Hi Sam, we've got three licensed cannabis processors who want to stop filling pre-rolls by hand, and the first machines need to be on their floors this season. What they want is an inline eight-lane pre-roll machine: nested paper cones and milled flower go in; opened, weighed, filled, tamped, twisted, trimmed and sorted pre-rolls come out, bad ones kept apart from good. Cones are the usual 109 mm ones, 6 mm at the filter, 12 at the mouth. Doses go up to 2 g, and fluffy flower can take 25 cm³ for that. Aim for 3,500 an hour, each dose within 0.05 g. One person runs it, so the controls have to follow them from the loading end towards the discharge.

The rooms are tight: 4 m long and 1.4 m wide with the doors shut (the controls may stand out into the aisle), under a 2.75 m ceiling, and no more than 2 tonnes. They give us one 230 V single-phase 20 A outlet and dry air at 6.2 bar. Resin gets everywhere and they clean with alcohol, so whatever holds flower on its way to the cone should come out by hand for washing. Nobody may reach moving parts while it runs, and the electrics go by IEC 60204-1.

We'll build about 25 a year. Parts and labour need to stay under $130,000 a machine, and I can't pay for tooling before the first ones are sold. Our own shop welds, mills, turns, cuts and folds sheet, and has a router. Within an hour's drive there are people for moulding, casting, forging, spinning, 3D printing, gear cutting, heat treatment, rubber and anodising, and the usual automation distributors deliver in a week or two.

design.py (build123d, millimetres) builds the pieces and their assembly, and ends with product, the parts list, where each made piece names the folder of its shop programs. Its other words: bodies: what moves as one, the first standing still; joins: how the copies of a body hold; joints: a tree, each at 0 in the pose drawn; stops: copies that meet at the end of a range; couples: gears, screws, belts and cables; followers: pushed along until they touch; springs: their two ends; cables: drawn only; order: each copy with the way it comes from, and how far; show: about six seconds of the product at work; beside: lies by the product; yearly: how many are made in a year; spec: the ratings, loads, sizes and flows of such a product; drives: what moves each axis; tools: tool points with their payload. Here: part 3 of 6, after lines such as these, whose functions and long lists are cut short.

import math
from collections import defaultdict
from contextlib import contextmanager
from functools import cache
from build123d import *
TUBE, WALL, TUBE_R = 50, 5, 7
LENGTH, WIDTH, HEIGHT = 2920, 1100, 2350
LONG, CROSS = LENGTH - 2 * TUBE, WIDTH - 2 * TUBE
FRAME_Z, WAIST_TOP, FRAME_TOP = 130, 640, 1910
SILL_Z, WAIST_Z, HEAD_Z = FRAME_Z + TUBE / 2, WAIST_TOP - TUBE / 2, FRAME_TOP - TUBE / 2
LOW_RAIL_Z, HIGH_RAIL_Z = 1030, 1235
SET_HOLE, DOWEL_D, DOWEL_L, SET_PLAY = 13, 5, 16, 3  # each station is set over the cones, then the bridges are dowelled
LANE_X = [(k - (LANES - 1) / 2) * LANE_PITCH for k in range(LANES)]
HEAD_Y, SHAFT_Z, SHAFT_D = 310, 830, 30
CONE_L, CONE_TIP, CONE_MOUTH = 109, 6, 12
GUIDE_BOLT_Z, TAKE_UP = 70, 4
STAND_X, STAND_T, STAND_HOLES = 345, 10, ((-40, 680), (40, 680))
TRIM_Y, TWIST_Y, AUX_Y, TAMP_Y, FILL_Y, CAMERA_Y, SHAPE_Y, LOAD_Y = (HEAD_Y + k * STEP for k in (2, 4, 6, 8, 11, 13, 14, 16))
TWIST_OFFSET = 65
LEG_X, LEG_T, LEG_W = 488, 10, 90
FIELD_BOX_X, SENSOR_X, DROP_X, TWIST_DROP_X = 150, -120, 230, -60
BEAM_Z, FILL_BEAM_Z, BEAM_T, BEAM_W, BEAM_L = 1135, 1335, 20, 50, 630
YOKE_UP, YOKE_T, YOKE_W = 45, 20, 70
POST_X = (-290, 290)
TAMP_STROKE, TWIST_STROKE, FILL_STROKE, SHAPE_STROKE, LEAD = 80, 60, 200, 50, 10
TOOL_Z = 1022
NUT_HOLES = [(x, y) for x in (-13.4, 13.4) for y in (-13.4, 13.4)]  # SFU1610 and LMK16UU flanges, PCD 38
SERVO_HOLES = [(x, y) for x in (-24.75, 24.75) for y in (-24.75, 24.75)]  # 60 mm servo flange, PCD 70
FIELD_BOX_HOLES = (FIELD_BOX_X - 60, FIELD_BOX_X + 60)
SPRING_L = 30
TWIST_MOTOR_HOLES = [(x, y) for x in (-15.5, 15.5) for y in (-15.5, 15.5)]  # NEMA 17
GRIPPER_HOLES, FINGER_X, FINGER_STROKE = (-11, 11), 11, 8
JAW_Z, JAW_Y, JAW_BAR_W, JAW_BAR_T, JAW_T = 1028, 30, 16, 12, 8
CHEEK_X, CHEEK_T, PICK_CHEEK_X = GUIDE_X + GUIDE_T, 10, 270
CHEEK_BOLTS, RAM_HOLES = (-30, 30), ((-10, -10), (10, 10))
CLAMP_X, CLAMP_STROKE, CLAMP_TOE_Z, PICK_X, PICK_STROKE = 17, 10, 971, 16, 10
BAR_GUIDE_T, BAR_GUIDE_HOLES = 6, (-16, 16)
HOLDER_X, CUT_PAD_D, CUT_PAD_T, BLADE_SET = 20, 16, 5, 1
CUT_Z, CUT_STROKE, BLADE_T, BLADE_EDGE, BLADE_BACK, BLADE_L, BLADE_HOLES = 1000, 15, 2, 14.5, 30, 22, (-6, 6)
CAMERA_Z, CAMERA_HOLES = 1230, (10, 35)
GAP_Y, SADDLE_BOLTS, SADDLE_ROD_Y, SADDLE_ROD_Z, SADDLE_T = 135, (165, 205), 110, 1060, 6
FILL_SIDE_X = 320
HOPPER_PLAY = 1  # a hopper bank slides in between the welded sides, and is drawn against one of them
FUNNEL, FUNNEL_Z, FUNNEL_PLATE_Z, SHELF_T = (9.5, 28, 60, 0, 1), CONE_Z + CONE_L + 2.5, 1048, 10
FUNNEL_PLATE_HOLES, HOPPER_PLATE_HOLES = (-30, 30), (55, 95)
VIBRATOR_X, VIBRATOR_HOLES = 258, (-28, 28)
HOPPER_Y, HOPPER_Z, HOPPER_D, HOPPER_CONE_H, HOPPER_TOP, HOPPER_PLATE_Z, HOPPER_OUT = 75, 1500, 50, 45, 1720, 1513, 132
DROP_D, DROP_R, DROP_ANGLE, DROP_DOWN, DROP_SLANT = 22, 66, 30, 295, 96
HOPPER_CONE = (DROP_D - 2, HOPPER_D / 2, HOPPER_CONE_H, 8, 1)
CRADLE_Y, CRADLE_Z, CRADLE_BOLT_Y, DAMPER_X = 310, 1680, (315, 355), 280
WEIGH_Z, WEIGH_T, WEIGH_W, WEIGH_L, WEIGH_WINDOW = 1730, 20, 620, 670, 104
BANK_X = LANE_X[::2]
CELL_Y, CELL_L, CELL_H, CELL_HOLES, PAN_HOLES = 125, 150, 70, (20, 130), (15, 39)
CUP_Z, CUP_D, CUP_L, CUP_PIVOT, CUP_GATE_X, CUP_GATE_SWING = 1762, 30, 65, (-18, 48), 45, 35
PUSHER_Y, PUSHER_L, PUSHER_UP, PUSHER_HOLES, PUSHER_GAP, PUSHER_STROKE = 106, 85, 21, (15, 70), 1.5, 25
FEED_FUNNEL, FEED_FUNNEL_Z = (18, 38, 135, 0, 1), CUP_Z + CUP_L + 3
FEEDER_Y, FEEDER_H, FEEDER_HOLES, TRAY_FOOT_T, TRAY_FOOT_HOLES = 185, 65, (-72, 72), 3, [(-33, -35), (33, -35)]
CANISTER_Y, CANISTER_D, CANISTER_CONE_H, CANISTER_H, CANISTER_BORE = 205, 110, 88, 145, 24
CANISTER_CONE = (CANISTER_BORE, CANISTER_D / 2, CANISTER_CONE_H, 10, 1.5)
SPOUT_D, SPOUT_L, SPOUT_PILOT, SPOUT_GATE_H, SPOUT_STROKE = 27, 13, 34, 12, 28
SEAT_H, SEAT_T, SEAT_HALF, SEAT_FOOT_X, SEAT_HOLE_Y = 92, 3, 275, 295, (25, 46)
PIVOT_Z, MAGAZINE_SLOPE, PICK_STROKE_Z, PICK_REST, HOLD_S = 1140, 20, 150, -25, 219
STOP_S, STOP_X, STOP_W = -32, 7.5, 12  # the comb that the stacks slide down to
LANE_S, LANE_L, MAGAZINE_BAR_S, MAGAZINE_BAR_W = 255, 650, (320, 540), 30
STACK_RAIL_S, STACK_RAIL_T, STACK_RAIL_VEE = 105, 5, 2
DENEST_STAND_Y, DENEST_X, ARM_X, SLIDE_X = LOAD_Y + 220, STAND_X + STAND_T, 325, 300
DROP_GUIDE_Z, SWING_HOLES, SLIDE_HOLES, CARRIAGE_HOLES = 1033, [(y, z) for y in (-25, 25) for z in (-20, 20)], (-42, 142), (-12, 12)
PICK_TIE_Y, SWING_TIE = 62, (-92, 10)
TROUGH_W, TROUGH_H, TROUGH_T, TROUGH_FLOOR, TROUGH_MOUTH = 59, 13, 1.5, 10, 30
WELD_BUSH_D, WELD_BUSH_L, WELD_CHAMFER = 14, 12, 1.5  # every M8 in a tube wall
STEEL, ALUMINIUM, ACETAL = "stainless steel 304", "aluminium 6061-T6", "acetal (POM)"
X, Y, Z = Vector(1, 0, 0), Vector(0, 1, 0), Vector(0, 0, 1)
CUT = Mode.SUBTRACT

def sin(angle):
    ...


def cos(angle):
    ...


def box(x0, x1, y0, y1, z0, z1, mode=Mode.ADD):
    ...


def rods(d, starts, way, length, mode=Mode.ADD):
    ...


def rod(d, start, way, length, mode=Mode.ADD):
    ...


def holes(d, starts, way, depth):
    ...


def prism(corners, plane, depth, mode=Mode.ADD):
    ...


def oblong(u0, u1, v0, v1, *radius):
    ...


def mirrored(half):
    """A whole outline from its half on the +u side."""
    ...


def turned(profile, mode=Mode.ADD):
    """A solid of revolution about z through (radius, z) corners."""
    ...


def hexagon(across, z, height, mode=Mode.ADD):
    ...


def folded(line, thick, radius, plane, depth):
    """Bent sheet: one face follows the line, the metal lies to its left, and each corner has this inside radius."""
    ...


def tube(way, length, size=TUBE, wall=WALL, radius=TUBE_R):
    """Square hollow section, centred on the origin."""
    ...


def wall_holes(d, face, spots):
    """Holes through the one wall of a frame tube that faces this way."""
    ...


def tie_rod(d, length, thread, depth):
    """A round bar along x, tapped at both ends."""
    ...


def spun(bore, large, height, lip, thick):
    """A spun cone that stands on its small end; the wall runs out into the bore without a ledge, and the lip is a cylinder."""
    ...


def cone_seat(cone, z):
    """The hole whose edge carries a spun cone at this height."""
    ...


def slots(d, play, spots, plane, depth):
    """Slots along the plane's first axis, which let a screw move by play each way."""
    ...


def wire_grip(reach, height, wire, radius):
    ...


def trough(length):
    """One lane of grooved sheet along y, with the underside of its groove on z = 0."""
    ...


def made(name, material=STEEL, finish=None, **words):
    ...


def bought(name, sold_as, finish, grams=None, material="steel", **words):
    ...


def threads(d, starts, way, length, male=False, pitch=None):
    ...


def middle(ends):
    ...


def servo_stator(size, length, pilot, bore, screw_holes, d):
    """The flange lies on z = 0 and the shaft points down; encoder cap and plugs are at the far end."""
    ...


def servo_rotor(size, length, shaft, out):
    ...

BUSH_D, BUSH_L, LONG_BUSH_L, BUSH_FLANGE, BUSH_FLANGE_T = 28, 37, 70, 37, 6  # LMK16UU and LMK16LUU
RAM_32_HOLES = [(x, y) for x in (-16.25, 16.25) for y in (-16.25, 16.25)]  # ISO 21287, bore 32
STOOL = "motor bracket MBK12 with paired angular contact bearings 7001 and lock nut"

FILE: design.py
@bought("Stool bearing", STOOL, "steel", 60, threads=threads(12, [(0, 0, 21)], Z, 8, False, 1))
def make_stool_bearing():
    with BuildPart() as part:
        turned([(6, 1), (10, 1), (10, 29), (6, 29)])
    return part.part


@bought("Coupling", "clamp disc coupling 30 x 35, bores 10 and 14", "aluminium", 55, "aluminium")
def make_coupling():
    with BuildPart() as part:
        turned([(5, 0), (15, 0), (15, 13), (11, 13), (11, 22), (15, 22), (15, 35), (7, 35), (7, 14), (5, 14)])
    return part.part


SERVO = "AC servo motor 400 W 230 V 1.27 Nm 3000 rpm, 60 mm flange, absolute encoder, 24 V brake"


@bought("Lift servo", SERVO, "black paint", 1400)
def make_lift_servo():
    with BuildPart() as part:
        servo_stator(60, 150, 50, 14, SERVO_HOLES, 5.5)
    return part.part


@bought("Lift rotor", SERVO, "steel", 450)
def make_lift_rotor():
    with BuildPart() as part:
        servo_rotor(60, 150, 14, 30)
    return part.part


FIELD_PORT_X = [-42 + 12 * k for k in range(8)]


@bought("Field box", "eight-port M8 distribution box 24 V, IP67", "black plastic", 180, "PA6")
def make_field_box():
    with BuildPart() as part:
        box(-68, 68, -15, 15, 0, 6)
        box(-52, 52, -15, 15, 6, 24)
        rods(9, [(x, -15, 15) for x in FIELD_PORT_X], -Y, 8)
        rod(20, (0, 0, 24), Z, 12)
        holes(5.5, [(x - FIELD_BOX_X, 0, 0) for x in FIELD_BOX_HOLES], Z, 6)
    return part.part


def beam(front=BEAM_W / 2, nut=True):
    box(-BEAM_L / 2, BEAM_L / 2, -front, BEAM_W / 2, 0, BEAM_T)
    holes(BUSH_D, [(x, 0, 0) for x in POST_X], Z, BEAM_T)
    holes(4, [(x + u, v, BEAM_T) for x in POST_X for u, v in NUT_HOLES], -Z, 13)
    holes(28 if nut else 8, [(0, 0, 0)], Z, BEAM_T)
    if nut:
        holes(5, [(x, y, 0) for x, y in NUT_HOLES], Z, BEAM_T)


@made("Tamp beam", ALUMINIUM)
def make_tamp_beam():
    """Carries eight sprung rods, on the filler and on both compactors."""
    with BuildPart() as part:
        beam()
        holes(STEM_BUSH_D, [(x, 0, 0) for x in LANE_X], Z, BEAM_T)
    return part.part


TAMP_TIP, TAMP_D, TAMP_STEM_D, TAMP_GIVE, STEM_PLAY = TOOL_Z - BEAM_Z, 8, 6, 8, 0.06
CLIP_D, CLIP_Z, CLIP_T, CLIP_GROOVE = (6, 5), (-SPRING_L - 0.7, BEAM_T), 0.7, 0.8  # under the spring, and on the beam
SPRING_D, SPRING_WIRE, SPRING_COILS, SPRING_FREE = 11, 1.2, 7, 34  # 11 N as it sits, 33 N at the stop

STEM_BUSH_D, STEM_BUSH_L = 7, 19


@bought("Stem bush", "dry plain bush 6 x 7 x 19, food-grade polymer", "#3a6ab0 plastic", 0.3, "PA6")
def make_stem_bush():
    r = STEM_BUSH_D / 2 + 0.02
    with BuildPart() as part:
        turned([(TAMP_STEM_D / 2, 0), (r - 0.2, 0), (r, 0.4), (r, STEM_BUSH_L), (TAMP_STEM_D / 2, STEM_BUSH_L)])
    return part.part


def sprung_rod(tip):
    """z = 0 is the beam's underside; when the fill is firm the rod gives way on its spring, until its shoulder meets the beam."""
    r, stem, top = TAMP_D / 2, (TAMP_STEM_D - STEM_PLAY) / 2, BEAM_T + 3
    lower, upper = ([(out, z), (d / 2, z), (d / 2, z + CLIP_GROOVE), (out, z + CLIP_GROOVE)] for out, d, z in zip((r, stem), CLIP_D, CLIP_Z))
    turned([(0, tip), (r - 0.5, tip), (r, tip + 0.5), *lower, (r, -TAMP_GIVE), (stem, -TAMP_GIVE), *upper, (stem, top - 0.5), (stem - 0.5, top), (0, top)])


@made("Tamp rod")
def make_tamp_rod():
    with BuildPart() as part:
        sprung_rod(TAMP_TIP)
    return part.part


@made("Tamp spring")
def make_tamp_spring():
    with BuildPart() as part:
        turned(oblong(SPRING_D / 2 - SPRING_WIRE, SPRING_D / 2, 0, SPRING_L))
    return part.part


def e_clip(name, groove, outside, mouth):
    @bought(name, f"DIN6799 {groove}", "stainless steel", material=STEEL)
    def make_e_clip():
        with BuildPart() as part:
            turned(oblong(groove / 2, outside / 2, 0, CLIP_T))
            box(0, outside, -mouth / 2, mouth / 2, 0, CLIP_T, CUT)
        return part.part

    return make_e_clip


make_spring_clip, make_stem_clip = e_clip("Spring clip", CLIP_D[0], 12, 5.26), e_clip("Stem clip", CLIP_D[1], 11, 4.11)


NEEDLE_D, NEEDLE_BORE, NEEDLE_TIP, NEEDLE_ROOT, NEEDLE_IN = 3, 3.1, -200, -90, 20
NEEDLE_SCREW_Z = NEEDLE_ROOT + NEEDLE_IN / 2


@made("Needle holder")
def make_needle_holder():
    """Sprung like a tamp rod, so that a plug in the funnel loads its needle with 33 N; the needle buckles at 150."""
    with BuildPart() as part:
        sprung_rod(NEEDLE_ROOT)
        holes(NEEDLE_BORE, [(0, 0, NEEDLE_ROOT)], Z, NEEDLE_IN)
        holes(3, [(0, 0, NEEDLE_SCREW_Z)], -Y, TAMP_D / 2)
    return part.part


@made("Needle", "stainless spring steel 301")
def make_needle():
    with BuildPart() as part:
        rod(NEEDLE_D, (0, 0, NEEDLE_TIP), Z, NEEDLE_ROOT + NEEDLE_IN - NEEDLE_TIP)
    return part.part


# ---- Shaper and cameras


@made("Shaper beam", ALUMINIUM, threads=threads(8, [(x, 0, 0) for x in LANE_X], Z, BEAM_T))
def make_shaper_beam():
    with BuildPart() as part:
        beam(nut=False)
        holes(8, [(x, 0, 0) for x in LANE_X], Z, BEAM_T)
    return part.part


NOZZLE_L, NOZZLE_STEP, STEM_BORE_L = 45, -21, 46


@made("Shaper stem", threads=threads(8, [(0, 0, 2)], Z, 10, True) + threads(6, [(0, 0, TAMP_TIP + NOZZLE_L)], Z, 10))
def make_shaper_stem():
    end = TAMP_TIP + NOZZLE_L
    with BuildPart() as part:
        turned([(3, end), (6, end), (6, 0), (3, 0), (3, 2), (4, 2), (4, 11), (3, 12), (2, 12), (2, end + STEM_BORE_L), (2.5, end + STEM_BORE_L), (2.5, end + 12), (3, end + 12)])
    return part.part


@made("Shaper tip", threads=threads(6, [(0, 0, 2)], Z, 6, True))
def make_shaper_tip():
    """Enters the cone's mouth and blows it round."""
    with BuildPart() as part:
        turned([(1.25, -NOZZLE_L), (2, -NOZZLE_L), (4.5, -30), (5.5, -14), (5.5, 0), (2.35, 0), (2.35, 2), (3, 2), (3, 7.3), (2.3, 8), (1.5, 8), (1.5, NOZZLE_STEP), (1.25, NOZZLE_STEP)])
    return part.part


@bought("Air elbow", "push-in elbow M8 for 4 mm tube", "chrome", 9, "brass", threads=threads(8, [(0, 0, 0)], -Z, 6, True))
def make_air_elbow():
    with BuildPart() as part:
        rod(8, (0, 0, 0), -Z, 6)
        hexagon(12, 0, 4)
        rod(10, (0, 0, 4), Z, 12)
        rod(9, (0, 0, 10), Y, 16)
        holes(3, [(0, 0, -6)], Z, 17)
        holes(4, [(0, 0, 10)], Y, 16)
    return part.part


RAM_32_OUT, ISO_BODY, ISO_ROD, ISO_SINK = YOKE_T + YOKE_UP - BEAM_T, 44, 7, 7  # ISO 21287, bore 32: the body is 44 longer than the stroke, and the plain rod stands out 7


def iso_ram(stroke, out):
    return f"compact pneumatic cylinder ISO 21287 32 x {stroke}, rod extended by {out - ISO_ROD}, M8 stud in its female thread, with reed switches"


RAM_32 = iso_ram(SHAPE_STROKE, RAM_32_OUT)


def ram_body(size, length, bore, rod_d, stroke, screw_holes, d):
    """The front face lies on z = 0 and the rod points down."""
    prism(oblong(-size / 2, size / 2, -size / 2, size / 2, 3), Plane.XY, length)
    holes(rod_d + 0.1, [(0, 0, 0)], Z, 8)
    holes(bore + 0.1, [(0, 0, 8)], Z, stroke + 8)
    holes(d, [(x, y, 0) for x, y in screw_holes], Z, length)


def iso_ram_body(stroke):
    ram_body(46, ISO_BODY + stroke, 32, 12, stroke, RAM_32_HOLES, 5.5)
    holes(9, [(x, y, ISO_BODY + stroke) for x, y in RAM_32_HOLES], -Z, ISO_SINK)


def ram_rod(bore, rod_d, stroke, out, thread, length):
    turned([(0, -out - length), (thread / 2, -out - length), (thread / 2, -out), (rod_d / 2, -out), (rod_d / 2, stroke + 8), (bore / 2, stroke + 8), (bore / 2, stroke + 16), (0, stroke + 16)])


@bought("Shaper cylinder", RAM_32, "aluminium", 420, "aluminium")
def make_shaper_cylinder():
    with BuildPart() as part:
        iso_ram_body(SHAPE_STROKE)
    return part.part


@bought("Shaper piston", RAM_32, "chrome", 150, threads=threads(8, [(0, 0, -RAM_32_OUT)], -Z, 16, True))
def make_shaper_piston():
    with BuildPart() as part:
        ram_rod(32, 12, SHAPE_STROKE, RAM_32_OUT, 8, 16)
    return part.part


@made("Camera bar")
def make_camera_bar():
    with BuildPart() as part:
        box(-LEG_X, LEG_X, 0, 10, 0, 50)
        holes(3.4, [(x, 0, z) for x in LANE_X for z in CAMERA_HOLES], Y, 10)
    return part.part


CAMERA_TAPS = [(0, 15, z) for z in CAMERA_HOLES]


@bought("Camera", "PoE inspection camera 3 W with lens and LED ring light", "black paint", 170, "aluminium", threads=threads(3, CAMERA_TAPS, -Y, 6))
def make_camera():
    with BuildPart() as part:
        box(-15, 15, -15, 15, 0, 45)
        turned([(0, 0), (14, 0), (14, -35), (26, -35), (26, -47), (12, -47), (12, -40), (0, -40)])
        rod(12, (0, 0, 45), Z, 12)
        holes(3, CAMERA_TAPS, -Y, 6)
    return part.part


# ---- Twister: eight spindles hang in the beam, in front of its screw and posts

SPINDLE_SEAT, SPINDLE_FLANGE, GRIPPER_H = 3, -16, 34
SPACER_BORE, SPACER_L = 18, 5


@made("Twist beam", ALUMINIUM)
def make_twist_beam():
    with BuildPart() as part:
        beam(TWIST_OFFSET + 30)
        spindles = [(x, -TWIST_OFFSET, BEAM_T) for x in LANE_X]
        holes(22.1, spindles, -Z, 2.5)
        holes(21, spindles, -Z, BEAM_T - SPINDLE_SEAT)  # 6801 bearings
        holes(SPACER_BORE, spindles, -Z, BEAM_T)
        holes(3.4, [(x + u, v - TWIST_OFFSET, 0) for x in LANE_X for u, v in TWIST_MOTOR_HOLES], Z, BEAM_T)
    return part.part


@bought("Spindle outer ring", "BEARING 6801", "steel")
def make_spindle_outer_ring():
    with BuildPart() as part:
        turned([(7.55, 0), (10.5, 0), (10.5, 5), (7.55, 5)])
    return part.part


@bought("Spindle inner ring", "BEARING 6801", "steel")
def make_spindle_inner_ring():
    with BuildPart() as part:
        turned([(6, 0), (7.45, 0), (7.45, 5), (6, 5)])
    return part.part


@made("Bearing spacer", ALUMINIUM)
def make_bearing_spacer():
    """The motor's pilot holds the outer rings down through it."""
    with BuildPart() as part:
        turned(oblong(SPACER_BORE / 2, 10.47, 0, SPACER_L))
    return part.part


SPINDLE_SCREW_Z = -5


@made("Spindle")
def make_spindle():
    """z = 0 is the beam's underside; the bore takes the motor's shaft, and the bearing seat is k5."""
    with BuildPart() as part:
        turned([(4, SPINDLE_FLANGE), (15, SPINDLE_FLANGE), (15, SPINDLE_FLANGE + 4), (7.25, SPINDLE_FLANGE + 4), (7.25, SPINDLE_SEAT), (6.005, SPINDLE_SEAT), (6.005, 14.5), (5.5, 15), (4, 15)])
        holes(3.4, [(x, 0, SPINDLE_FLANGE) for x in GRIPPER_HOLES], Z, 4)
        holes(3, [(0, 0, SPINDLE_SCREW_Z)], -Y, 8)
    return part.part

TWIST_MOTOR = "closed-loop hollow-shaft stepper motor NEMA 17, 48 V 2 A 0.4 Nm, with rotary air union and a push-in port in its shaft"
TWIST_MOTOR_TAPS = [(x, y, 0) for x, y in TWIST_MOTOR_HOLES]


@bought("Twist motor", TWIST_MOTOR, "black paint", 380, threads=threads(3, TWIST_MOTOR_TAPS, Z, 6.5))
def make_twist_motor():
    with BuildPart() as part:
        prism(mirrored([(17, -21), (21, -17), (21, 17), (17, 21)]), Plane.XY, 72)
        rod(22, (0, 0, 0), -Z, 2)
        rod(18, (0, 0, 72), Z, 24)
        box(-8, 8, -27, -21, 52, 66)
        holes(8.1, [(0, 0, -2)], Z, 84)
        holes(26, [(0, 0, 8)], Z, 30)
        holes(4, [(0, 0, 80)], Z, 16)
        holes(3, TWIST_MOTOR_TAPS, Z, 6.5)
    return part.part


@bought("Twist rotor", TWIST_MOTOR, "steel", 110)
def make_twist_rotor():
    with BuildPart() as part:
        turned([(2, -32), (4, -32), (4, 8.5), (12.7, 8.5), (12.7, 37.5), (4, 37.5), (4, 81), (2, 81)])
    return part.part


@bought("Air stem", "polyurethane tube 4 x 2.5, 24 long", "#2f6fd0 plastic", material="TPU")
def make_air_stem():
    """Leads the air from the motor's shaft into the gripper; it is drawn into the seals of both ports."""
    with BuildPart() as part:
        turned(oblong(1.25, 2.05, -9, 15))
    return part.part


GRIPPER = "rack and pinion gripper cylinder, pneumatic, spring return, 16 mm stroke, push-in port"
GRIPPER_TAPS, PINION_D = [(x, 0, 0) for x in GRIPPER_HOLES], 6


@bought("Gripper", GRIPPER, "aluminium", 55, "aluminium", threads=threads(3, GRIPPER_TAPS, -Z, 6))
def make_gripper():
    with BuildPart() as part:
        prism(oblong(-18, 18, -9, 9, 2), Plane.XY.offset(-GRIPPER_H), GRIPPER_H)
        prism(mirrored([(4.05, -GRIPPER_H), (4.05, 3 - GRIPPER_H), (6.05, 3 - GRIPPER_H), (6.05, 8 - GRIPPER_H)]), Plane.YZ.offset(-FINGER_X - 3), 2 * FINGER_X + 6, CUT)
        box(-FINGER_X - 3, FINGER_X + 3, -5.05, 5.05, 8 - GRIPPER_H, 11.05 - GRIPPER_H, CUT)
        holes(PINION_D, [(0, 0, 8 - GRIPPER_H)], Z, 8.1)
        holes(3, GRIPPER_TAPS, -Z, 6)
        holes(4, [(0, 0, 0)], -Z, 10)
    return part.part


@bought("Gripper jaw", GRIPPER, "steel", 5, threads=threads(3, [(0, 0, -GRIPPER_H - 3)], Z, 7))
def make_gripper_jaw():
    with BuildPart() as part:
        prism(mirrored([(4, -GRIPPER_H - 3), (4, 3.05 - GRIPPER_H), (6, 3.05 - GRIPPER_H), (6, 7.95 - GRIPPER_H)]), Plane.YZ.offset(-3), 6)
        box(-3, 3, PINION_D / 2, 5, 7.95 - GRIPPER_H, 11 - GRIPPER_H)
        box(-FINGER_X - 3, -3, PINION_D / 2, 5, 8.05 - GRIPPER_H, 11 - GRIPPER_H)  # rack
        holes(3, [(0, 0, -GRIPPER_H - 3)], Z, 7)
    return part.part


@bought("Gripper pinion", GRIPPER, "steel")
def make_gripper_pinion():
    with BuildPart() as part:
        rod(PINION_D - 0.1, (0, 0, 8.05 - GRIPPER_H), Z, 8)
    return part.part


FINGER_L, FINGER_RING, RING_CORD = 32, 3, 2  # the rings meet 0.5 before the end of each finger's stroke


@made("Twist finger", threads=threads(3, [(0, 0, 1)], Z, 4, True))
def make_twist_finger():
    low, high = (FINGER_RING - FINGER_L + s * RING_CORD / 2 for s in (-1, 1))
    with BuildPart() as part:
        turned([(0, -FINGER_L), (1.8, -FINGER_L), (2.5, 0.7 - FINGER_L), (2.5, low), (1.5, low), (1.5, high), (2.5, high), (2.5, 0), (1.15, 0), (1.15, 1.1), (1.5, 1.1), (1.5, 4.65), (1.15, 5), (0, 5)])
    return part.part


@bought("Finger ring", f"ORING 3x{RING_CORD}", "#d05028 rubber", material="silicone")
def make_finger_ring():
    with BuildPart() as part:
        Torus(1.5 + RING_CORD / 2, RING_CORD / 2)
    return part.part


# ---- Jaws: two bars slide against each other, each with one jaw a lane. z = 0 is the middle of the bars.


def bar_window(y, z, play, depth):
    prism(oblong(y - JAW_BAR_W / 2 - play, y + JAW_BAR_W / 2 + play, z - JAW_BAR_T / 2 - play, z + JAW_BAR_T / 2 + play), Plane.YZ, depth, CUT)


def jaw_cheek_holes(play, z=0, rod_hole=9, thread=4, pattern=RAM_HOLES):
    """The cheek on the +x side carries the cylinder of one bar, and the other bar passes through its window."""
    bar_window(-JAW_Y, z, play, CHEEK_T)
    holes(rod_hole, [(0, JAW_Y, z)], X, CHEEK_T)
    holes(thread, [(0, JAW_Y + u, z + v) for u, v in pattern], X, CHEEK_T)


VACUUM_Z = 8


def track_cheek():
    bolt = SHAFT_Z + GUIDE_BOLT_Z - JAW_Z
    prism(oblong(-54, 54, bolt - 15, 25, 8), Plane.YZ, CHEEK_T)
    prism(oblong(-30, 30, bolt + 25, -30, 10), Plane.YZ, CHEEK_T, CUT)
    holes(9, [(0, y, bolt) for y in CHEEK_BOLTS], X, CHEEK_T)
    holes(5, [(0, y - JAW_Y, 0) for y in BAR_GUIDE_HOLES], X, CHEEK_T)


@made("Jaw cheek")
def make_jaw_cheek():
    with BuildPart() as part:
        track_cheek()
        jaw_cheek_holes(1)
    return part.part


@made("Trim cheek")
def make_trim_cheek():
    with BuildPart() as part:
        track_cheek()
        jaw_cheek_holes(1, 0, 13, 5, RAM_32_HOLES)
        holes(6.6, [(0, 0, VACUUM_Z)], X, CHEEK_T)
    return part.part


def bar_guide(play):
    with BuildPart() as part:
        prism(oblong(-24, 24, -13, 13, 4), Plane.YZ, BAR_GUIDE_T)
        bar_window(0, 0, play, BAR_GUIDE_T)
        holes(6.6, [(0, y, 0) for y in BAR_GUIDE_HOLES], X, BAR_GUIDE_T)
    return part.part


BAR_PLAY = 0.1


@made("Bar guide", "phosphor bronze", "bronze")
def make_bar_guide():
    """Carries the free end of a steel jaw bar; its wide screw holes let it be set to the bar."""
    return bar_guide(BAR_PLAY)


JAW_RAM, JAW_RAM_L, ROD_OUT, ROD_THREAD = "compact pneumatic cylinder 16 x 10, with reed switches", 30, CHEEK_T + 2, 12
TRIM_RAM = iso_ram(CUT_STROKE, ROD_OUT)


@bought("Jaw cylinder", JAW_RAM, "aluminium", 70, "aluminium")
def make_jaw_cylinder():
    with BuildPart() as part:
        ram_body(29, JAW_RAM_L, 16, 8, CLAMP_STROKE, RAM_HOLES, 4.5)
    return part.part


@bought("Jaw piston", JAW_RAM, "chrome", 22, threads=threads(6, [(0, 0, -ROD_OUT)], -Z, ROD_THREAD, True))
def make_jaw_piston():
    with BuildPart() as part:
        ram_rod(16, 8, CLAMP_STROKE, ROD_OUT, 6, ROD_THREAD)
    return part.part


@bought("Trim cylinder", TRIM_RAM, "aluminium", 240, "aluminium")
def make_trim_cylinder():
    with BuildPart() as part:
        iso_ram_body(CUT_STROKE)
    return part.part


@bought("Trim piston", TRIM_RAM, "chrome", 90, threads=threads(8, [(0, 0, -ROD_OUT)], -Z, ROD_THREAD, True))
def make_trim_piston():
    with BuildPart() as part:
        ram_rod(32, 12, CUT_STROKE, ROD_OUT, 8, ROD_THREAD)
    return part.part


def jaw_bar(thread):
    box(-CHEEK_X - CHEEK_T - BAR_GUIDE_T - 2, CHEEK_X - 2, -JAW_BAR_W / 2, JAW_BAR_W / 2, -JAW_BAR_T / 2, JAW_BAR_T / 2)
    holes(thread, [(CHEEK_X - 2, 0, 0)], -X, ROD_THREAD + 6)


@made("Jaw bar")
def make_jaw_bar():
    with BuildPart() as part:
        jaw_bar(6)
    return part.part


@made("Trim bar")
def make_trim_bar():
    with BuildPart() as part:
        jaw_bar(8)
    return part.part


SLEEVE_L, SLEEVE_WALL = 20, 3


@made("Body jaw")
def make_body_jaw():
    toe, back = CLAMP_TOE_Z - JAW_Z, JAW_Y + JAW_BAR_W / 2
    with BuildPart() as part:
        prism([(-SLEEVE_L / 2, toe), (back, toe, 6), (back, -JAW_BAR_T / 2), (back - JAW_BAR_W, -JAW_BAR_T / 2), (back - JAW_BAR_W, toe + JAW_BAR_T, 4), (-SLEEVE_L / 2, toe + JAW_BAR_T)], Plane.YZ, JAW_T)
    return part.part


SLEEVE_RIBS, SLEEVE_STRETCH = (-6, -2, 2, 6), 0.5


@made("Jaw pad", "silicone", "#2f6fd0 rubber")
def make_jaw_pad():
    """A ribbed sleeve that is stretched over the jaw; its length lies along z."""
    w, h = JAW_T / 2 + SLEEVE_WALL, JAW_BAR_T / 2 + SLEEVE_WALL
    with BuildPart() as part:
        with BuildSketch():
            RectangleRounded(2 * w, 2 * h, 1.5)
            Rectangle(JAW_T - SLEEVE_STRETCH, JAW_BAR_T - SLEEVE_STRETCH, mode=CUT)
            with Locations(*[(-w, y) for y in SLEEVE_RIBS]):
                Circle(0.9, mode=CUT)
        extrude(amount=SLEEVE_L)
    return part.part


# The trimmer chops: one bar carries the knives and the other a soft pad for each, so no gap has to be held between the two.
BLADE_X = HOLDER_X + JAW_T / 2


def trim_holder(bottom):
    prism([(-BLADE_L / 2, bottom), (JAW_Y + JAW_BAR_W / 2, bottom, 6), (JAW_Y + JAW_BAR_W / 2, -JAW_BAR_T / 2), (-BLADE_L / 2, -JAW_BAR_T / 2, 3)], Plane.YZ, JAW_T)


@made("Blade holder")
def make_blade_holder():
    with BuildPart() as part:
        trim_holder(CUT_Z - JAW_Z)
        holes(3, [(JAW_T / 2, y, CUT_Z - JAW_Z) for y in BLADE_HOLES], Z, 9)
    return part.part


@made("Pad holder")
def make_pad_holder():
    with BuildPart() as part:
        trim_holder(CUT_Z - JAW_Z - BLADE_L / 2)
        holes(4, [(0, 0, CUT_Z - JAW_Z)], X, JAW_T)
    return part.part


@bought("Cutting pad", "polyurethane buffer 16 x 5, 90 Shore A, with M4 stud", "#d8a020 rubber", 3, "rubber", threads=threads(4, [(0, 0, 0)], -Z, 6, True))
def make_cutting_pad():
    with BuildPart() as part:
        turned([(0, -6), (2, -6), (2, 0), (CUT_PAD_D / 2, 0), (CUT_PAD_D / 2, CUT_PAD_T), (0, CUT_PAD_T)])
    return part.part


BLADE_BEVEL = 30


def trim_blade_blank():
    with BuildPart() as part:
        box(0, BLADE_BACK - BLADE_EDGE, -BLADE_L / 2, BLADE_L / 2, 0, BLADE_T)
        slots(3.4, BLADE_SET, [(BLADE_X - BLADE_EDGE, y) for y in BLADE_HOLES], Plane.XY, BLADE_T)  # each knife is set against its pad
    return part.part


@made("Trim blade", "stainless steel 420")
def make_trim_blade():
    """The flat back lies on z = 0 and the edge along x = 0."""
    blank = trim_blade_blank()
    with BuildPart() as part:
        add(blank)
        prism([(0, 0), (BLADE_T * cos(BLADE_BEVEL) / sin(BLADE_BEVEL), BLADE_T), (0, BLADE_T)], Plane.XZ.offset(-BLADE_L / 2), BLADE_L, CUT)
    return part.part


@made("Vacuum bar", ACETAL, "white plastic")
def make_vacuum_bar():
    """Holds the hoses that suck the offcuts away."""
    with BuildPart() as part:
        box(-CHEEK_X, CHEEK_X, -10, 10, -10, 10)
        holes(12, [(x, 0, -10) for x in LANE_X], Z, 20)
        for side in (-1, 1):
            holes(6, [(side * CHEEK_X, 0, 0)], X * -side, 20)
    return part.part


# ======================================================================== filling: y runs from the row of cones


@made("Saddle plate")
def make_saddle_plate():
    """Bridges the gap in the lower rail and carries the filling station's two rods; z runs from the rail's middle."""
    ear = SADDLE_ROD_Z - LOW_RAIL_Z
    with BuildPart() as part:
        prism(mirrored([(150, -130, 15), (225, -80, 15), (225, 25, 5), (GAP_Y, 25, 5), (GAP_Y - 5, ear + 20, 12), (90, ear + 20, 12), (90, -65, 15)]), Plane.YZ, SADDLE_T)
        slots(9, SET_PLAY, [(s * y, 0) for s in (-1, 1) for y in SADDLE_BOLTS], Plane.YZ, SADDLE_T)
        holes(9, [(0, s * SADDLE_ROD_Y, ear) for s in (-1, 1)], X, SADDLE_T)
    return part.part


@made("Saddle rod")
def make_saddle_rod():
    with BuildPart() as part:
        tie_rod(25, WIDTH - 2 * SET_PLAY, 8, 22)
    return part.part


@bought("Saddle shim", "pack of stainless shim washers 8.4 x 24, 3 thick", "stainless steel", material=STEEL)
def make_saddle_shim():
    """Shims are moved from one end of a rod to the other to set the filler across the lanes"""
    with BuildPart() as part:
        turned(oblong(4.2, 12, 0, SET_PLAY))
    return part.part


@made("Fill side")
def make_fill_side():
    """z runs from the saddle rods."""
    top = HOPPER_PLATE_Z + 25 - SADDLE_ROD_Z
    with BuildPart() as part:
        prism(mirrored([(135, -25, 10), (135, 55, 15), (48, 135, 30), (48, top - 100, 30), (118, top - 40, 10), (118, top, 8)]), Plane.YZ, LEG_T)
        holes(25.2, [(0, s * SADDLE_ROD_Y, 0) for s in (-1, 1)], X, LEG_T)
        holes(5.5, [(0, y, FUNNEL_PLATE_Z + SHELF_T / 2 - SADDLE_ROD_Z) for y in FUNNEL_PLATE_HOLES], X, LEG_T)
        holes(5.5, [(0, s * y, HOPPER_PLATE_Z + SHELF_T / 2 - SADDLE_ROD_Z) for s in (-1, 1) for y in HOPPER_PLATE_HOLES], X, LEG_T)
    return part.part


@made("Funnel plate")
def make_funnel_plate():
    with BuildPart() as part:
        box(-FILL_SIDE_X, FILL_SIDE_X, -45, 45, 0, SHELF_T)
        holes(cone_seat(FUNNEL, FUNNEL_PLATE_Z + SHELF_T - FUNNEL_Z), [(x, 0, 0) for x in LANE_X], Z, SHELF_T)
        holes(5, [(VIBRATOR_X, y, 0) for y in VIBRATOR_HOLES], Z, SHELF_T)
        for side in (-1, 1):
            holes(5, [(side * FILL_SIDE_X, y, SHELF_T / 2) for y in FUNNEL_PLATE_HOLES], X * -side, 14)
    return part.part


@made("Funnel")
def make_funnel():
    with BuildPart() as part:
        spun(*FUNNEL)
    return part.part


@bought("Vibrator", "pneumatic turbine vibrator G1/8 with silencer, oil-free", "aluminium", 130, "aluminium")
def make_vibrator():
    """Hangs under the funnel plate and shakes each dose down past the needles"""
    with BuildPart() as part:
        box(-13, 13, -35, 35, -8, 0)
        prism([(-18, -8), (-18, -34, 12), (18, -34, 12), (18, -8)], Plane.YZ.offset(-13), 26)
        holes(5.5, [(0, y, 0) for y in VIBRATOR_HOLES], -Z, 8)
    return part.part


@made("Hopper plate")
def make_hopper_plate():
    with BuildPart() as part:
        box(-FILL_SIDE_X, FILL_SIDE_X - HOPPER_PLAY, HOPPER_Y - 32, HOPPER_Y + 32, 0, SHELF_T)
        holes(cone_seat(HOPPER_CONE, HOPPER_PLATE_Z + SHELF_T - HOPPER_Z), [(x, HOPPER_Y, 0) for x in BANK_X], Z, SHELF_T)
        for x, way in ((-FILL_SIDE_X, X), (FILL_SIDE_X - HOPPER_PLAY, -X)):
            holes(5, [(x, y, SHELF_T / 2) for y in HOPPER_PLATE_HOLES], way, 14)
    return part.part


@made("Hopper cone")
def make_hopper_cone():
    with BuildPart() as part:
        spun(*HOPPER_CONE)
    return part.part


HOPPER_L = HOPPER_TOP - HOPPER_Z - HOPPER_CONE_H


@made("Hopper tube")
def make_hopper_tube():
    with BuildPart() as part:
        turned(oblong(HOPPER_D / 2 - 1, HOPPER_D / 2, 0, HOPPER_L))
    return part.part


@made("Drop tube")
def make_drop_tube():
    with BuildPart() as part:
        with BuildLine(Plane.YZ) as way:
            down = Line((0, 0), (0, -DROP_DOWN))
            bend = JernArc(down @ 1, (0, -1), DROP_R, -DROP_ANGLE)
            PolarLine(bend @ 1, DROP_SLANT, -90 - DROP_ANGLE)
        with BuildSketch():
            Circle(DROP_D / 2)
            Circle(DROP_D / 2 - 1, mode=CUT)
        sweep(path=way.line)
    return part.part


HOPPER_GRIP = (32, 70, 6, 12)  # reach, height, wire, bend radius


@made("Hopper grip")
def make_hopper_grip():
    with BuildPart() as part:
        wire_grip(*HOPPER_GRIP)
    return part.part


# ---- Weighing bridge: it hangs from the head rails on dampers, away from the feeders

HANGER_X = CROSS / 2 - LEG_T


@made("Cradle hanger")
def make_cradle_hanger():
    """z runs from the cradle tubes; each hanger is a strut from the head rail."""
    top = HEAD_Z - CRADLE_Z
    with BuildPart() as part:
        prism([(-35, -35, 8), (35, -35, 8), (35, 40, 20), (62, top + 20, 8), (-12, top + 20, 8), (-35, 40, 20)], Plane.YZ, LEG_T)
        holes(9, [(0, y - CRADLE_Y, top) for y in CRADLE_BOLT_Y], X, LEG_T)
    return part.part


@made("Cradle tube")
def make_cradle_tube():
    with BuildPart() as part:
        tube(X, 2 * HANGER_X)
        wall_holes(WELD_BUSH_D, Z, [(s * DAMPER_X, 0, 0) for s in (-1, 1)])
    return part.part


DAMPER_H = WEIGH_Z - CRADLE_Z - TUBE / 2


@bought("Damper", "rubber vibration damper 36 x 25, M8 stud and M8 nut", "black rubber", 70, threads=threads(8, [(0, 0, 0)], -Z, 10, True) + threads(8, [(0, 0, DAMPER_H)], -Z, 12))
def make_damper():
    with BuildPart() as part:
        turned([(0, -10), (4, -10), (4, 0), (18, 0), (18, DAMPER_H), (4, DAMPER_H), (4, DAMPER_H - 12), (0, DAMPER_H - 12)])
    return part.part


@made("Weigh plate")
def make_weigh_plate():
    with BuildPart() as part:
        prism(oblong(-WEIGH_W / 2, WEIGH_W / 2, -WEIGH_L / 2, WEIGH_L / 2, 15), Plane.XY, WEIGH_T)
        prism(oblong(-250, 250, -WEIGH_WINDOW, WEIGH_WINDOW, 10), Plane.XY, WEIGH_T, CUT)
        holes(9, [(s * DAMPER_X, t * CRADLE_Y, 0) for s in (-1, 1) for t in (-1, 1)], Z, WEIGH_T)
        holes(5.5, [(s * x, s * (CELL_Y + y), 0) for s in (-1, 1) for x in BANK_X for y in CELL_HOLES], Z, WEIGH_T)
        holes(4.5, [(s * (x + CUP_GATE_X), s * (PUSHER_Y + y), 0) for s in (-1, 1) for x in BANK_X for y in PUSHER_HOLES], Z, WEIGH_T)
    return part.part


CELL_TAPS, PAN_TAPS = [(0, y, 0) for y in CELL_HOLES], [(0, y, CELL_H) for y in PAN_HOLES]


@bought("Weigh cell", "force restoration weigh cell 24 V 3 W, 0.002 g, with overload stop and labyrinth seal", "stainless steel", 2100, threads=threads(5, CELL_TAPS, Z, 12) + threads(5, PAN_TAPS, -Z, 11))
def make_weigh_cell():
    with BuildPart() as part:
        prism(oblong(-25, 25, 0, CELL_L, 3), Plane.XY, CELL_H - 5)
        rod(40, (0, middle(PAN_HOLES), CELL_H - 5), Z, 5)
        rod(14, (0, CELL_L, 35), Y, 12)
        holes(5, CELL_TAPS, Z, 12)
        holes(5, PAN_TAPS, -Z, 11)
    return part.part


# The weigh bucket: bracket, cup and gate come off the cell together, by two thumb screws. They are measured from the middle of the cup's foot.
PAN_UP, PAN_SCREW_Y = WEIGH_Z + WEIGH_T + CELL_H - CUP_Z, [CELL_Y + y - HOPPER_Y for y in PAN_HOLES]
BRACKET_T, CUP_GATE_HALF, GATE_PLAY, GATE_HUB_D, GATE_WEIGHT_D, GATE_WEIGHT_Y = 2, CUP_D / 2 + 2, 0.3, 10, 16, -50
BRACKET_X = CUP_GATE_X - STEM_BUSH_L - GATE_PLAY - BRACKET_T
GATE_CLIP_Z = CUP_GATE_X + GATE_PLAY - BRACKET_X


@made("Cup bracket")
def make_cup_bracket():
    front, back = CUP_PIVOT[0] - 10, PAN_SCREW_Y[1] + 12
    with BuildPart() as part:
        folded([(-21, PAN_UP), (BRACKET_X, PAN_UP), (BRACKET_X, CUP_PIVOT[1] - 8)], BRACKET_T, BRACKET_T, Plane.XZ.offset(-back), back - front)
        box(21, 30, 25, back, 0, PAN_UP + BRACKET_T, CUT)
        holes(CUP_D + 0.2, [(0, 0, PAN_UP)], Z, BRACKET_T)
        holes(5.5, [(0, y, PAN_UP) for y in PAN_SCREW_Y], Z, BRACKET_T)
        holes(TAMP_STEM_D, [(BRACKET_X, *CUP_PIVOT)], X, BRACKET_T)
    return part.part


@made("Dose cup")
def make_dose_cup():
    """A straight tube, in which flower can't bridge; it holds 40 cm3, and 2 g take 25."""
    with BuildPart() as part:
        turned(oblong(CUP_D / 2 - 1, CUP_D / 2, 0, CUP_L))
    return part.part


@made("Gate pin")
def make_gate_pin():
    r, groove, end = (TAMP_STEM_D - STEM_PLAY) / 2, CLIP_D[1] / 2, GATE_CLIP_Z + 3
    with BuildPart() as part:
        turned([(0, 0), (r, 0), (r, GATE_CLIP_Z), (groove, GATE_CLIP_Z), (groove, GATE_CLIP_Z + CLIP_GROOVE), (r, GATE_CLIP_Z + CLIP_GROOVE), (r, end - 0.5), (r - 0.5, end), (0, end)])
    return part.part


@made("Cup gate")
def make_cup_gate():
    """The cup's floor; its arm has a nose for the pusher, and a tail whose weight swings it shut."""
    half, (y, z), tail = CUP_GATE_HALF, CUP_PIVOT, GATE_WEIGHT_Y - 10
    with BuildPart() as part:
        folded([(-half, -1), (CUP_GATE_X, -1), (CUP_GATE_X, z + 10)], 1, 1, Plane.XZ.offset(-half), half - tail)
        prism([(-half, -1), (half, -1), (half, half, 5), (y + 5, z + 10, 6), (tail, z + 10, 6), (tail, z - 10, 6), (y - 10, z - 10, 6), (-half, 8, 5)], Plane.YZ.offset(-half), CUP_GATE_X + half, Mode.INTERSECT)
        holes(GATE_HUB_D + 0.1, [(CUP_GATE_X, y, z)], -X, 1)
    return part.part


@made("Gate hub")
def make_gate_hub():
    with BuildPart() as part:
        turned(oblong(STEM_BUSH_D / 2, GATE_HUB_D / 2, 0, STEM_BUSH_L))
    return part.part


@made("Gate weight")
def make_gate_weight():
    with BuildPart() as part:
        rod(GATE_WEIGHT_D, (0, 0, 0), Z, GATE_WEIGHT_D)
    return part.part


PUSHER = "linear stepper actuator NEMA 11 with built-in driver, 24 V 0.6 A, 25 mm stroke, 30 N, with foot and push pad"
PUSHER_TAPS = [(0, y, 0) for y in PUSHER_HOLES]


@bought("Gate pusher", PUSHER, "black paint", 230, threads=threads(4, PUSHER_TAPS, Z, 12))
def make_gate_pusher():
    """Stands on the weigh plate; at rest its pad is clear of the gate, so that no motor and no cable bears on the cell."""
    with BuildPart() as part:
        prism([(-14, 0), (14, 0), (14, PUSHER_UP + 14, 3), (-14, PUSHER_UP + 14, 3)], Plane.XZ.offset(-PUSHER_L), PUSHER_L)
        holes(6.1, [(0, 0, PUSHER_UP)], Y, 20)
        holes(10.1, [(0, 20, PUSHER_UP)], Y, PUSHER_STROKE + 5)
        holes(4, PUSHER_TAPS, Z, 12)
    return part.part


@bought("Pusher rod", PUSHER, "steel", 20)
def make_pusher_rod():
    pad, collar = PUSHER_Y - HOPPER_Y - CUP_GATE_HALF - PUSHER_GAP, -20 - PUSHER_STROKE
    with BuildPart() as part:
        turned([(0, collar - 5), (5, collar - 5), (5, collar), (3, collar), (3, pad - 3), (7, pad - 3), (7, pad), (0, pad)])
    return part.part


@made("Feed funnel")
def make_feed_funnel():
    """Hangs in the cabinet's floor; it catches all that leaves the tray, and its spout ends 3 over the cup without touching it"""
    with BuildPart() as part:
        spun(*FEED_FUNNEL)
    return part.part


FEEDER_TAPS = [(x, y, FEEDER_H) for x, y in TRAY_FOOT_HOLES]


@bought("Feeder", "linear vibratory feeder drive 24 V 12 W, 50 to 120 Hz, on rubber isolators", "#3d6fa8 paint", 1900, threads=threads(5, FEEDER_TAPS, -Z, 10))
def make_feeder():
    with BuildPart() as part:
        box(-22, 22, -80, 80, 0, 6)
        box(-22, 22, -62, 62, 6, 22)
        box(-16, 16, -25, 25, 22, 48)
        for y in (-52, 44):
            prism([(y, 22), (y + 3, 22), (y + 13, FEEDER_H - 12), (y + 10, FEEDER_H - 12)], Plane.YZ.offset(-18), 36)
        box(-40, 40, -50, 64, FEEDER_H - 12, FEEDER_H)
        holes(5.5, [(0, y, 0) for y in FEEDER_HOLES], Z, 6)
        holes(5, FEEDER_TAPS, -Z, 10)
    return part.part


@made("Feed tray")
def make_feed_tray():
    """A narrow vee; y runs from the middle of its feeder, and the lip lies over the feed funnel, 10 short of its middle."""
    lip = HOPPER_Y + 10 - FEEDER_Y
    with BuildPart() as part:
        folded([(-22, 16), (-8, 0), (8, 0), (22, 16)], 1, 1, Plane.XZ.offset(-64), 64 - lip)
    return part.part


@made("Tray foot")
def make_tray_foot():
    """Its two thumb screws stand beside the tray, out of the flower's way."""
    with BuildPart() as part:
        prism(mirrored([(42, -50, 5), (42, -22, 5), (12, 0, 10), (12, 50, 5)]), Plane.XY, TRAY_FOOT_T)
        holes(5.5, [(x, y, 0) for x, y in TRAY_FOOT_HOLES], Z, TRAY_FOOT_T)
    return part.part


@made("Canister seat")
def make_canister_seat():
    """Each canister drops into a keyhole; lifted by 4, it slides out toward the aisle between the two banks."""
    foot, leg, deck, front, back = SEAT_FOOT_X + 12, SEAT_HALF - SEAT_T, SEAT_H - SEAT_T, -40, 56
    with BuildPart() as part:
        folded([(-foot, 0), (-leg, 0), (-leg, deck), (leg, deck), (leg, 0), (foot, 0)], SEAT_T, SEAT_T, Plane.XZ.offset(-back), back - front)
        folded([(0, deck), (back + 2 * SEAT_T, deck), (back + 2 * SEAT_T, SEAT_H + 22)], SEAT_T, SEAT_T, Plane.YZ.offset(12 - leg), 2 * leg - 24)
        with BuildSketch(Plane.XY.offset(deck)):
            with Locations(*[(x, 0) for x in BANK_X]):
                Circle(SPOUT_PILOT / 2 + 0.25)
                Rectangle(SPOUT_D + 1.5, -front, align=(Align.CENTER, Align.MAX))
        extrude(amount=SEAT_T, mode=CUT)
        holes(5.5, [(s * SEAT_FOOT_X, y, 0) for s in (-1, 1) for y in SEAT_HOLE_Y], Z, SEAT_T)
    return part.part


SPOUT_GATE, SPOUT_HALF = "weld-on stainless slide gate DN25 with spout and detent", 26


@bought("Spout gate", SPOUT_GATE, "stainless steel", 190, STEEL)
def make_spout_gate():
    """Shut, it lets a canister be filled at the bench and carried in full."""
    with BuildPart() as part:
        prism(oblong(-24, 24, -SPOUT_HALF, SPOUT_HALF, 4), Plane.XY, SPOUT_GATE_H)
        turned([(0, -SPOUT_L), (SPOUT_D / 2, -SPOUT_L), (SPOUT_D / 2, -3), (SPOUT_PILOT / 2 - 0.5, -3), (SPOUT_PILOT / 2, -2.5), (SPOUT_PILOT / 2, 0), (0, 0)])
        holes(CANISTER_BORE, [(0, 0, -SPOUT_L)], Z, SPOUT_L + SPOUT_GATE_H)
        box(-16.05, 16.05, -SPOUT_HALF, SPOUT_HALF, 4.95, 6.55, CUT)
    return part.part


@bought("Spout slide", SPOUT_GATE, "stainless steel", 35, STEEL)
def make_spout_slide():
    tab, lug = -SPOUT_HALF, SPOUT_HALF + SPOUT_STROKE
    with BuildPart() as part:
        prism([(tab - 14, 5), (lug + 1.5, 5), (lug + 1.5, 10), (lug, 10), (lug, 6.5), (tab, 6.5), (tab, 10), (tab - 12.5, 10), (tab - 12.5, 20), (tab - 14, 20)], Plane.YZ.offset(-16), 32)
        holes(CANISTER_BORE, [(0, 0, 5)], Z, 1.5)
    return part.part


@made("Canister cone")
def make_canister_cone():
    with BuildPart() as part:
        spun(*CANISTER_CONE)
    return part.part


@made("Canister tube")
def make_canister_tube():
    with BuildPart() as part:
        turned(oblong(CANISTER_D / 2 - 1.5, CANISTER_D / 2, 0, CANISTER_H))
    return part.part


@made("Canister lid", ACETAL, "white plastic")
def make_canister_lid():
    with BuildPart() as part:
        turned([(0, -6), (CANISTER_D / 2 - 2.7, -6), (CANISTER_D / 2 - 1.7, -5), (CANISTER_D / 2 - 1.7, 0), (CANISTER_D / 2 + 3, 0), (CANISTER_D / 2 + 3, 5), (0, 5)])
    return part.part


# ======================================================================== denester and magazine: measured from the swing axis; s runs along the cone

MAGAZINE_BAR_T, LANE_DOWN = 16, CONE_MOUTH / 2 + TROUGH_T
SWING_BUSH_D, SWING_KEY, SWING_KEY_TOP, SWING_KEYWAY = 16, 4, 7.5, 7.8  # DIN 6885 4 x 4 on a 12 mm shaft


def on_slope(s, up=0):
    return s * cos(MAGAZINE_SLOPE) - up * sin(MAGAZINE_SLOPE), s * sin(MAGAZINE_SLOPE) + up * cos(MAGAZINE_SLOPE)


MAGAZINE_BOLTS = [on_slope(s, -LANE_DOWN - MAGAZINE_BAR_T / 2) for s in MAGAZINE_BAR_S]
HOLDER_BOLTS = [on_slope(HOLD_S + s) for s in CARRIAGE_HOLES]
DENEST_BOLTS = [(DENEST_STAND_Y - LOAD_Y + y, z - PIVOT_Z) for y, z in STAND_HOLES]
GUIDE_BOLTS = [(y, DROP_GUIDE_Z - PIVOT_Z) for y in (-12, 12)]


@made("Denester cheek")
def make_denester_cheek():
    base, foot = DENEST_STAND_Y - LOAD_Y, WAIST_TOP + 15 - PIVOT_Z
    with BuildPart() as part:
        prism([(base - 62, foot, 8), (base + 62, foot, 8), (base + 62, -60, 60), (525, 150, 15), (510, 215, 15), (200, 115, 30), (-45, 45, 15), (-45, -128, 15), (base - 62, -200, 60)], Plane.YZ, LEG_T)
        prism([(50, -95, 12), (230, -150, 20), (240, -30, 20), (330, 60, 10), (50, -10, 12)], Plane.YZ, LEG_T, CUT)
        slots(11, SET_PLAY, DENEST_BOLTS, Plane.YZ, LEG_T)
        holes(9, [(0, y, z) for y, z in MAGAZINE_BOLTS], X, LEG_T)
        holes(5.5, [(0, y, z) for y, z in HOLDER_BOLTS + GUIDE_BOLTS], X, LEG_T)
        holes(6, [(0, y, z) for y, z in SWING_HOLES], X, LEG_T)
        holes(SWING_BUSH_D, [(0, 0, 0)], X, LEG_T)
    return part.part


@made("Drop guide", ACETAL, "white plastic")
def make_drop_guide():
    """Leads each released cone into its block."""
    with BuildPart() as part:
        box(-DENEST_X, DENEST_X, -20, 20, -15, 15)
        holes(14, [(x, 0, -15) for x in LANE_X], Z, 30)
        for side in (-1, 1):
            holes(5, [(side * DENEST_X, y, 0) for y, _ in GUIDE_BOLTS], X * -side, 20)
    return part.part


@made("Magazine lane", finish="#9a9da0 paint")
def make_magazine_lane():
    """Coated with PTFE, so that a stack slides down by its own weight."""
    with BuildPart() as part:
        trough(LANE_L)
    return part.part


@made("Stack rail", finish="#9a9da0 paint")
def make_stack_rail():
    """Carries the stack on from its lane, between the pads of both pairs of jaws, to just short of the stop comb"""
    top, end = -CONE_MOUTH / 2, MAGAZINE_BAR_S[0] - MAGAZINE_BAR_W / 2
    with BuildPart() as part:
        prism([(STACK_RAIL_S, top - 12, 4), (end, top - 12), (end, -LANE_DOWN), (LANE_S, -LANE_DOWN), (LANE_S, top), (STACK_RAIL_S, top)], Plane.YZ.offset(-STACK_RAIL_T / 2), STACK_RAIL_T)
        prism([(-STACK_RAIL_VEE, top), (0, top - STACK_RAIL_VEE), (STACK_RAIL_VEE, top)], Plane.XZ.offset(-end), end - STACK_RAIL_S, CUT)
    return part.part


@made("Magazine bar", finish="#9a9da0 paint")
def make_magazine_bar():
    with BuildPart() as part:
        box(-DENEST_X, DENEST_X, -MAGAZINE_BAR_W / 2, MAGAZINE_BAR_W / 2, -MAGAZINE_BAR_T / 2, MAGAZINE_BAR_T / 2)
        for side in (-1, 1):
            holes(8, [(side * DENEST_X, 0, 0)], X * -side, 22)
    return part.part


@bought("Star knob", "star knob 40 with M8 x 25 stud", "black plastic", 35, threads=threads(8, [(0, 0, 0)], -Z, 25, True))
def make_star_knob():
    with BuildPart() as part:
        turned([(0, -25), (4, -25), (4, 0), (9, 0), (9, 12), (20, 14), (20, 25), (0, 25)])
        with Locations((0, 0, 20)), PolarLocations(24, 6):
            Cylinder(8, 20, mode=CUT)
    return part.part


STACK_L = 740


@bought("Cone stack", "stack of 80 nested paper cones", "#f2ead8 paint", 25, "card", prop=True)
def make_cone_stack():
    with BuildPart() as part:
        turned([(0, 0), (CONE_TIP / 2, 0), (CONE_MOUTH / 2, CONE_L), (CONE_MOUTH / 2, STACK_L), (0, STACK_L)])
    return part.part


@made("Pick cheek")
def make_pick_cheek():
    with BuildPart() as part:
        prism(mirrored([(JAW_Y + 17, STOP_S - 17, 6), (JAW_Y + 17, -21, 4), (PICK_TIE_Y + 10, -21, 8), (PICK_TIE_Y + 10, 21, 8)]), Plane.YZ, CHEEK_T)
        for z in (0, STOP_S):
            jaw_cheek_holes(0.35, z)
        holes(5.5, [(0, 0, z) for z in CARRIAGE_HOLES], X, CHEEK_T)
        holes(6.6, [(0, s * PICK_TIE_Y, 0) for s in (-1, 1)], X, CHEEK_T)
    return part.part


@made("Pick tie")
def make_pick_tie():
    with BuildPart() as part:
        tie_rod(12, 2 * PICK_CHEEK_X, 6, 18)
    return part.part


def comb(aside, width):
    """y runs from the row of cones; each tooth stands so far aside of its lane."""
    front, back = JAW_Y - JAW_BAR_W / 2, JAW_Y + JAW_BAR_W / 2
    teeth = [c for x in LANE_X for c in ((x + aside, front, 3.5), (x + aside, -SLEEVE_L / 2), (x + aside + width, -SLEEVE_L / 2), (x + aside + width, front, 3.5))]
    far, near = -PICK_CHEEK_X - CHEEK_T - 2, PICK_CHEEK_X - 2
    prism([(far, back), (far, front), *teeth, (near, front), (near, back)], Plane.XY.offset(-JAW_BAR_T / 2), JAW_BAR_T)
    holes(6, [(near, JAW_Y, 0)], -X, ROD_THREAD + 6)


@made("Pick comb", ACETAL, "#2f6fd0 plastic")
def make_pick_comb():
    with BuildPart() as part:
        comb(PICK_X, JAW_T)
    return part.part


@made("Stop comb", ACETAL, "#2f6fd0 plastic")
def make_stop_comb():
    """Shut, it meets the tips when the stack jaws let the stacks slide on; open, it lets the picked cones fall."""
    with BuildPart() as part:
        comb(STOP_X, STOP_W)
    return part.part


HOLDER_L = DENEST_X - PICK_CHEEK_X - CHEEK_T


@made("Holder block", ALUMINIUM)
def make_holder_block():
    with BuildPart() as part:
        box(0, HOLDER_L, -12.5, 12.5, -20, 20)
        for x, way in ((0, X), (HOLDER_L, -X)):
            holes(5, [(x, 0, z) for z in CARRIAGE_HOLES], way, 16)
    return part.part


SLIDE = "rodless pneumatic cylinder 16 x 150 with rail guide, cushions and reed switches"
SLIDE_TAPS = [(ARM_X - SLIDE_X, 0, s) for s in SLIDE_HOLES]


@bought("Pick slide", SLIDE, "aluminium", 520, "aluminium", threads=threads(5, SLIDE_TAPS, -X, 10))
def make_pick_slide():
    with BuildPart() as part:
        box(0, ARM_X - SLIDE_X, -14, 14, PICK_REST - 28, PICK_REST + PICK_STROKE_Z + 28)
        prism([(0, -4.05), (4, -4.05), (4, -8.05), (12, -8.05), (12, 8.05), (4, 8.05), (4, 4.05), (0, 4.05)], Plane.XY.offset(PICK_REST - 20), PICK_STROKE_Z + 40, CUT)
        holes(5, SLIDE_TAPS, -X, 10)
    return part.part


CARRIAGE_X = PICK_CHEEK_X + CHEEK_T - SLIDE_X
CARRIAGE_TAPS = [(CARRIAGE_X, 0, s) for s in CARRIAGE_HOLES]


@bought("Pick carriage", SLIDE, "steel", 120, threads=threads(5, CARRIAGE_TAPS, X, 12))
def make_pick_carriage():
    with BuildPart() as part:
        prism([(CARRIAGE_X, -12), (-0.05, -12), (-0.05, -4), (4.05, -4), (4.05, -8), (11.95, -8), (11.95, 8), (4.05, 8), (4.05, 4), (-0.05, 4), (-0.05, 12), (CARRIAGE_X, 12)], Plane.XY.offset(-20), 40)
        holes(5, CARRIAGE_TAPS, X, 12)
    return part.part

@made("Swing plate")
def make_swing_plate():
    tie_y, tie_s = SWING_TIE
    with BuildPart() as part:
        prism([(-20, -54, 8), (20, -54, 8), (20, 154, 8), (-20, 154, 8), (-20, 50, 15), (tie_y - 13, tie_s + 13, 10), (tie_y - 13, tie_s - 13, 10), (-20, -25, 10)], Plane.YZ, LEG_T)
        holes(5.5, [(0, 0, s) for s in SLIDE_HOLES], X, LEG_T)
        holes(9, [(0, tie_y, tie_s)], X, LEG_T)
    return part.part


@made("Swing tie")
def make_swing_tie():
    with BuildPart() as part:
        tie_rod(20, 2 * ARM_X, 8, 22)
    return part.part


HUB_L = DENEST_X - ARM_X - LEG_T - 1


@made("Swing hub")
def make_swing_hub():
    with BuildPart() as part:
        turned([(6, 0), (14, 0), (14, HUB_L), (6, HUB_L)])
        box(0, SWING_KEYWAY, -SWING_KEY / 2, SWING_KEY / 2, 0, HUB_L, CUT)
        holes(6, [(0, 0, HUB_L - 7)], Y, 15)
    return part.part


SWINGER, SWINGER_L = "pneumatic rack-and-pinion rotary actuator size 50, 10 Nm at 6 bar, with keyed shaft, adjustable stops and shock absorbers", 60


@bought("Swing actuator", SWINGER, "aluminium", 1500, "aluminium")
def make_swing_actuator():
    with BuildPart() as part:
        prism(oblong(-72, 72, -32, 32, 4), Plane.YZ, SWINGER_L)
        holes(12.1, [(0, 0, 0)], X, 44)
        holes(6.6, [(0, y, z) for y, z in SWING_HOLES], X, SWINGER_L)
    return part.part


@bought("Swing shaft", SWINGER, "steel")
def make_swing_shaft():
    with BuildPart() as part:
        rod(12, (-LEG_T - HUB_L, 0, 0), X, LEG_T + HUB_L + 43)
        box(-LEG_T - HUB_L, -LEG_T - 1, 5, 6, -6, 6, CUT)  # flat for the set screw, which takes up the key's play
        box(1 - LEG_T - HUB_L, -LEG_T - 2, -SWING_KEY / 2, SWING_KEY / 2, -SWING_KEY_TOP, 0)  # key
    return part.part


@made("Swing pin")
def make_swing_pin():
    with BuildPart() as part:
        turned([(0, -LEG_T - HUB_L - 1), (5.5, -LEG_T - HUB_L - 1), (5.98, -LEG_T - HUB_L - 0.5), (5.98, 0), (9, 0), (9, 4), (0, 4)])
    return part.part


@bought("Swing bush", "flanged plain bush 12 x 16 x 10", "#c8b060 plastic", 1, "PA6")
def make_swing_bush():
    with BuildPart() as part:
        turned([(6.02, -LEG_T), (SWING_BUSH_D / 2, -LEG_T), (SWING_BUSH_D / 2, 0), (11, 0), (11, 1), (6.02, 1)])
    return part.part


# ======================================================================== fitting: every copy is placed at the step that puts it in

places, makers, bodies = defaultdict(list), {}, defaultdict(list, frame=[])
joins, joints, couples, followers, drives, stops, springs, cables, order = ([] for _ in range(9))
bench = {"frame": Location(), "body": "frame", "steps": order}
HALF_TURNS = (Rot(0, 0, 0), Rot(0, 0, 180))
FLIPS = (Rot(0, 0, 0), Rot(0, 180, 0))
SIDES = (-1, 1)


def point(spot):
    return [round(v, 3) for v in (bench["frame"] * Pos(spot)).position]


def heading(way):
    return [round(v, 5) for v in (bench["frame"] * Pos(way)).position - bench["frame"].position]


def facing(spot, way, x_dir=None):
    return Plane(spot, x_dir=x_dir, z_dir=way).location


@contextmanager
def within(frame=Location(), body=None):
    before = dict(bench)
    bench.update(frame=before["frame"] * frame, body=body or before["body"])
    yield
    bench.update(before)


def step(names, way=Z, travel=100, **words):
    """way is where the copies come from, or a list of straight moves from their place outward."""
    how = {"path": [heading(move) for move in way]} if isinstance(way, list) else {"from": heading(way), "travel": travel}
    bench["steps"].append({"put": names, **(words or (how if bench["steps"] else {}))})
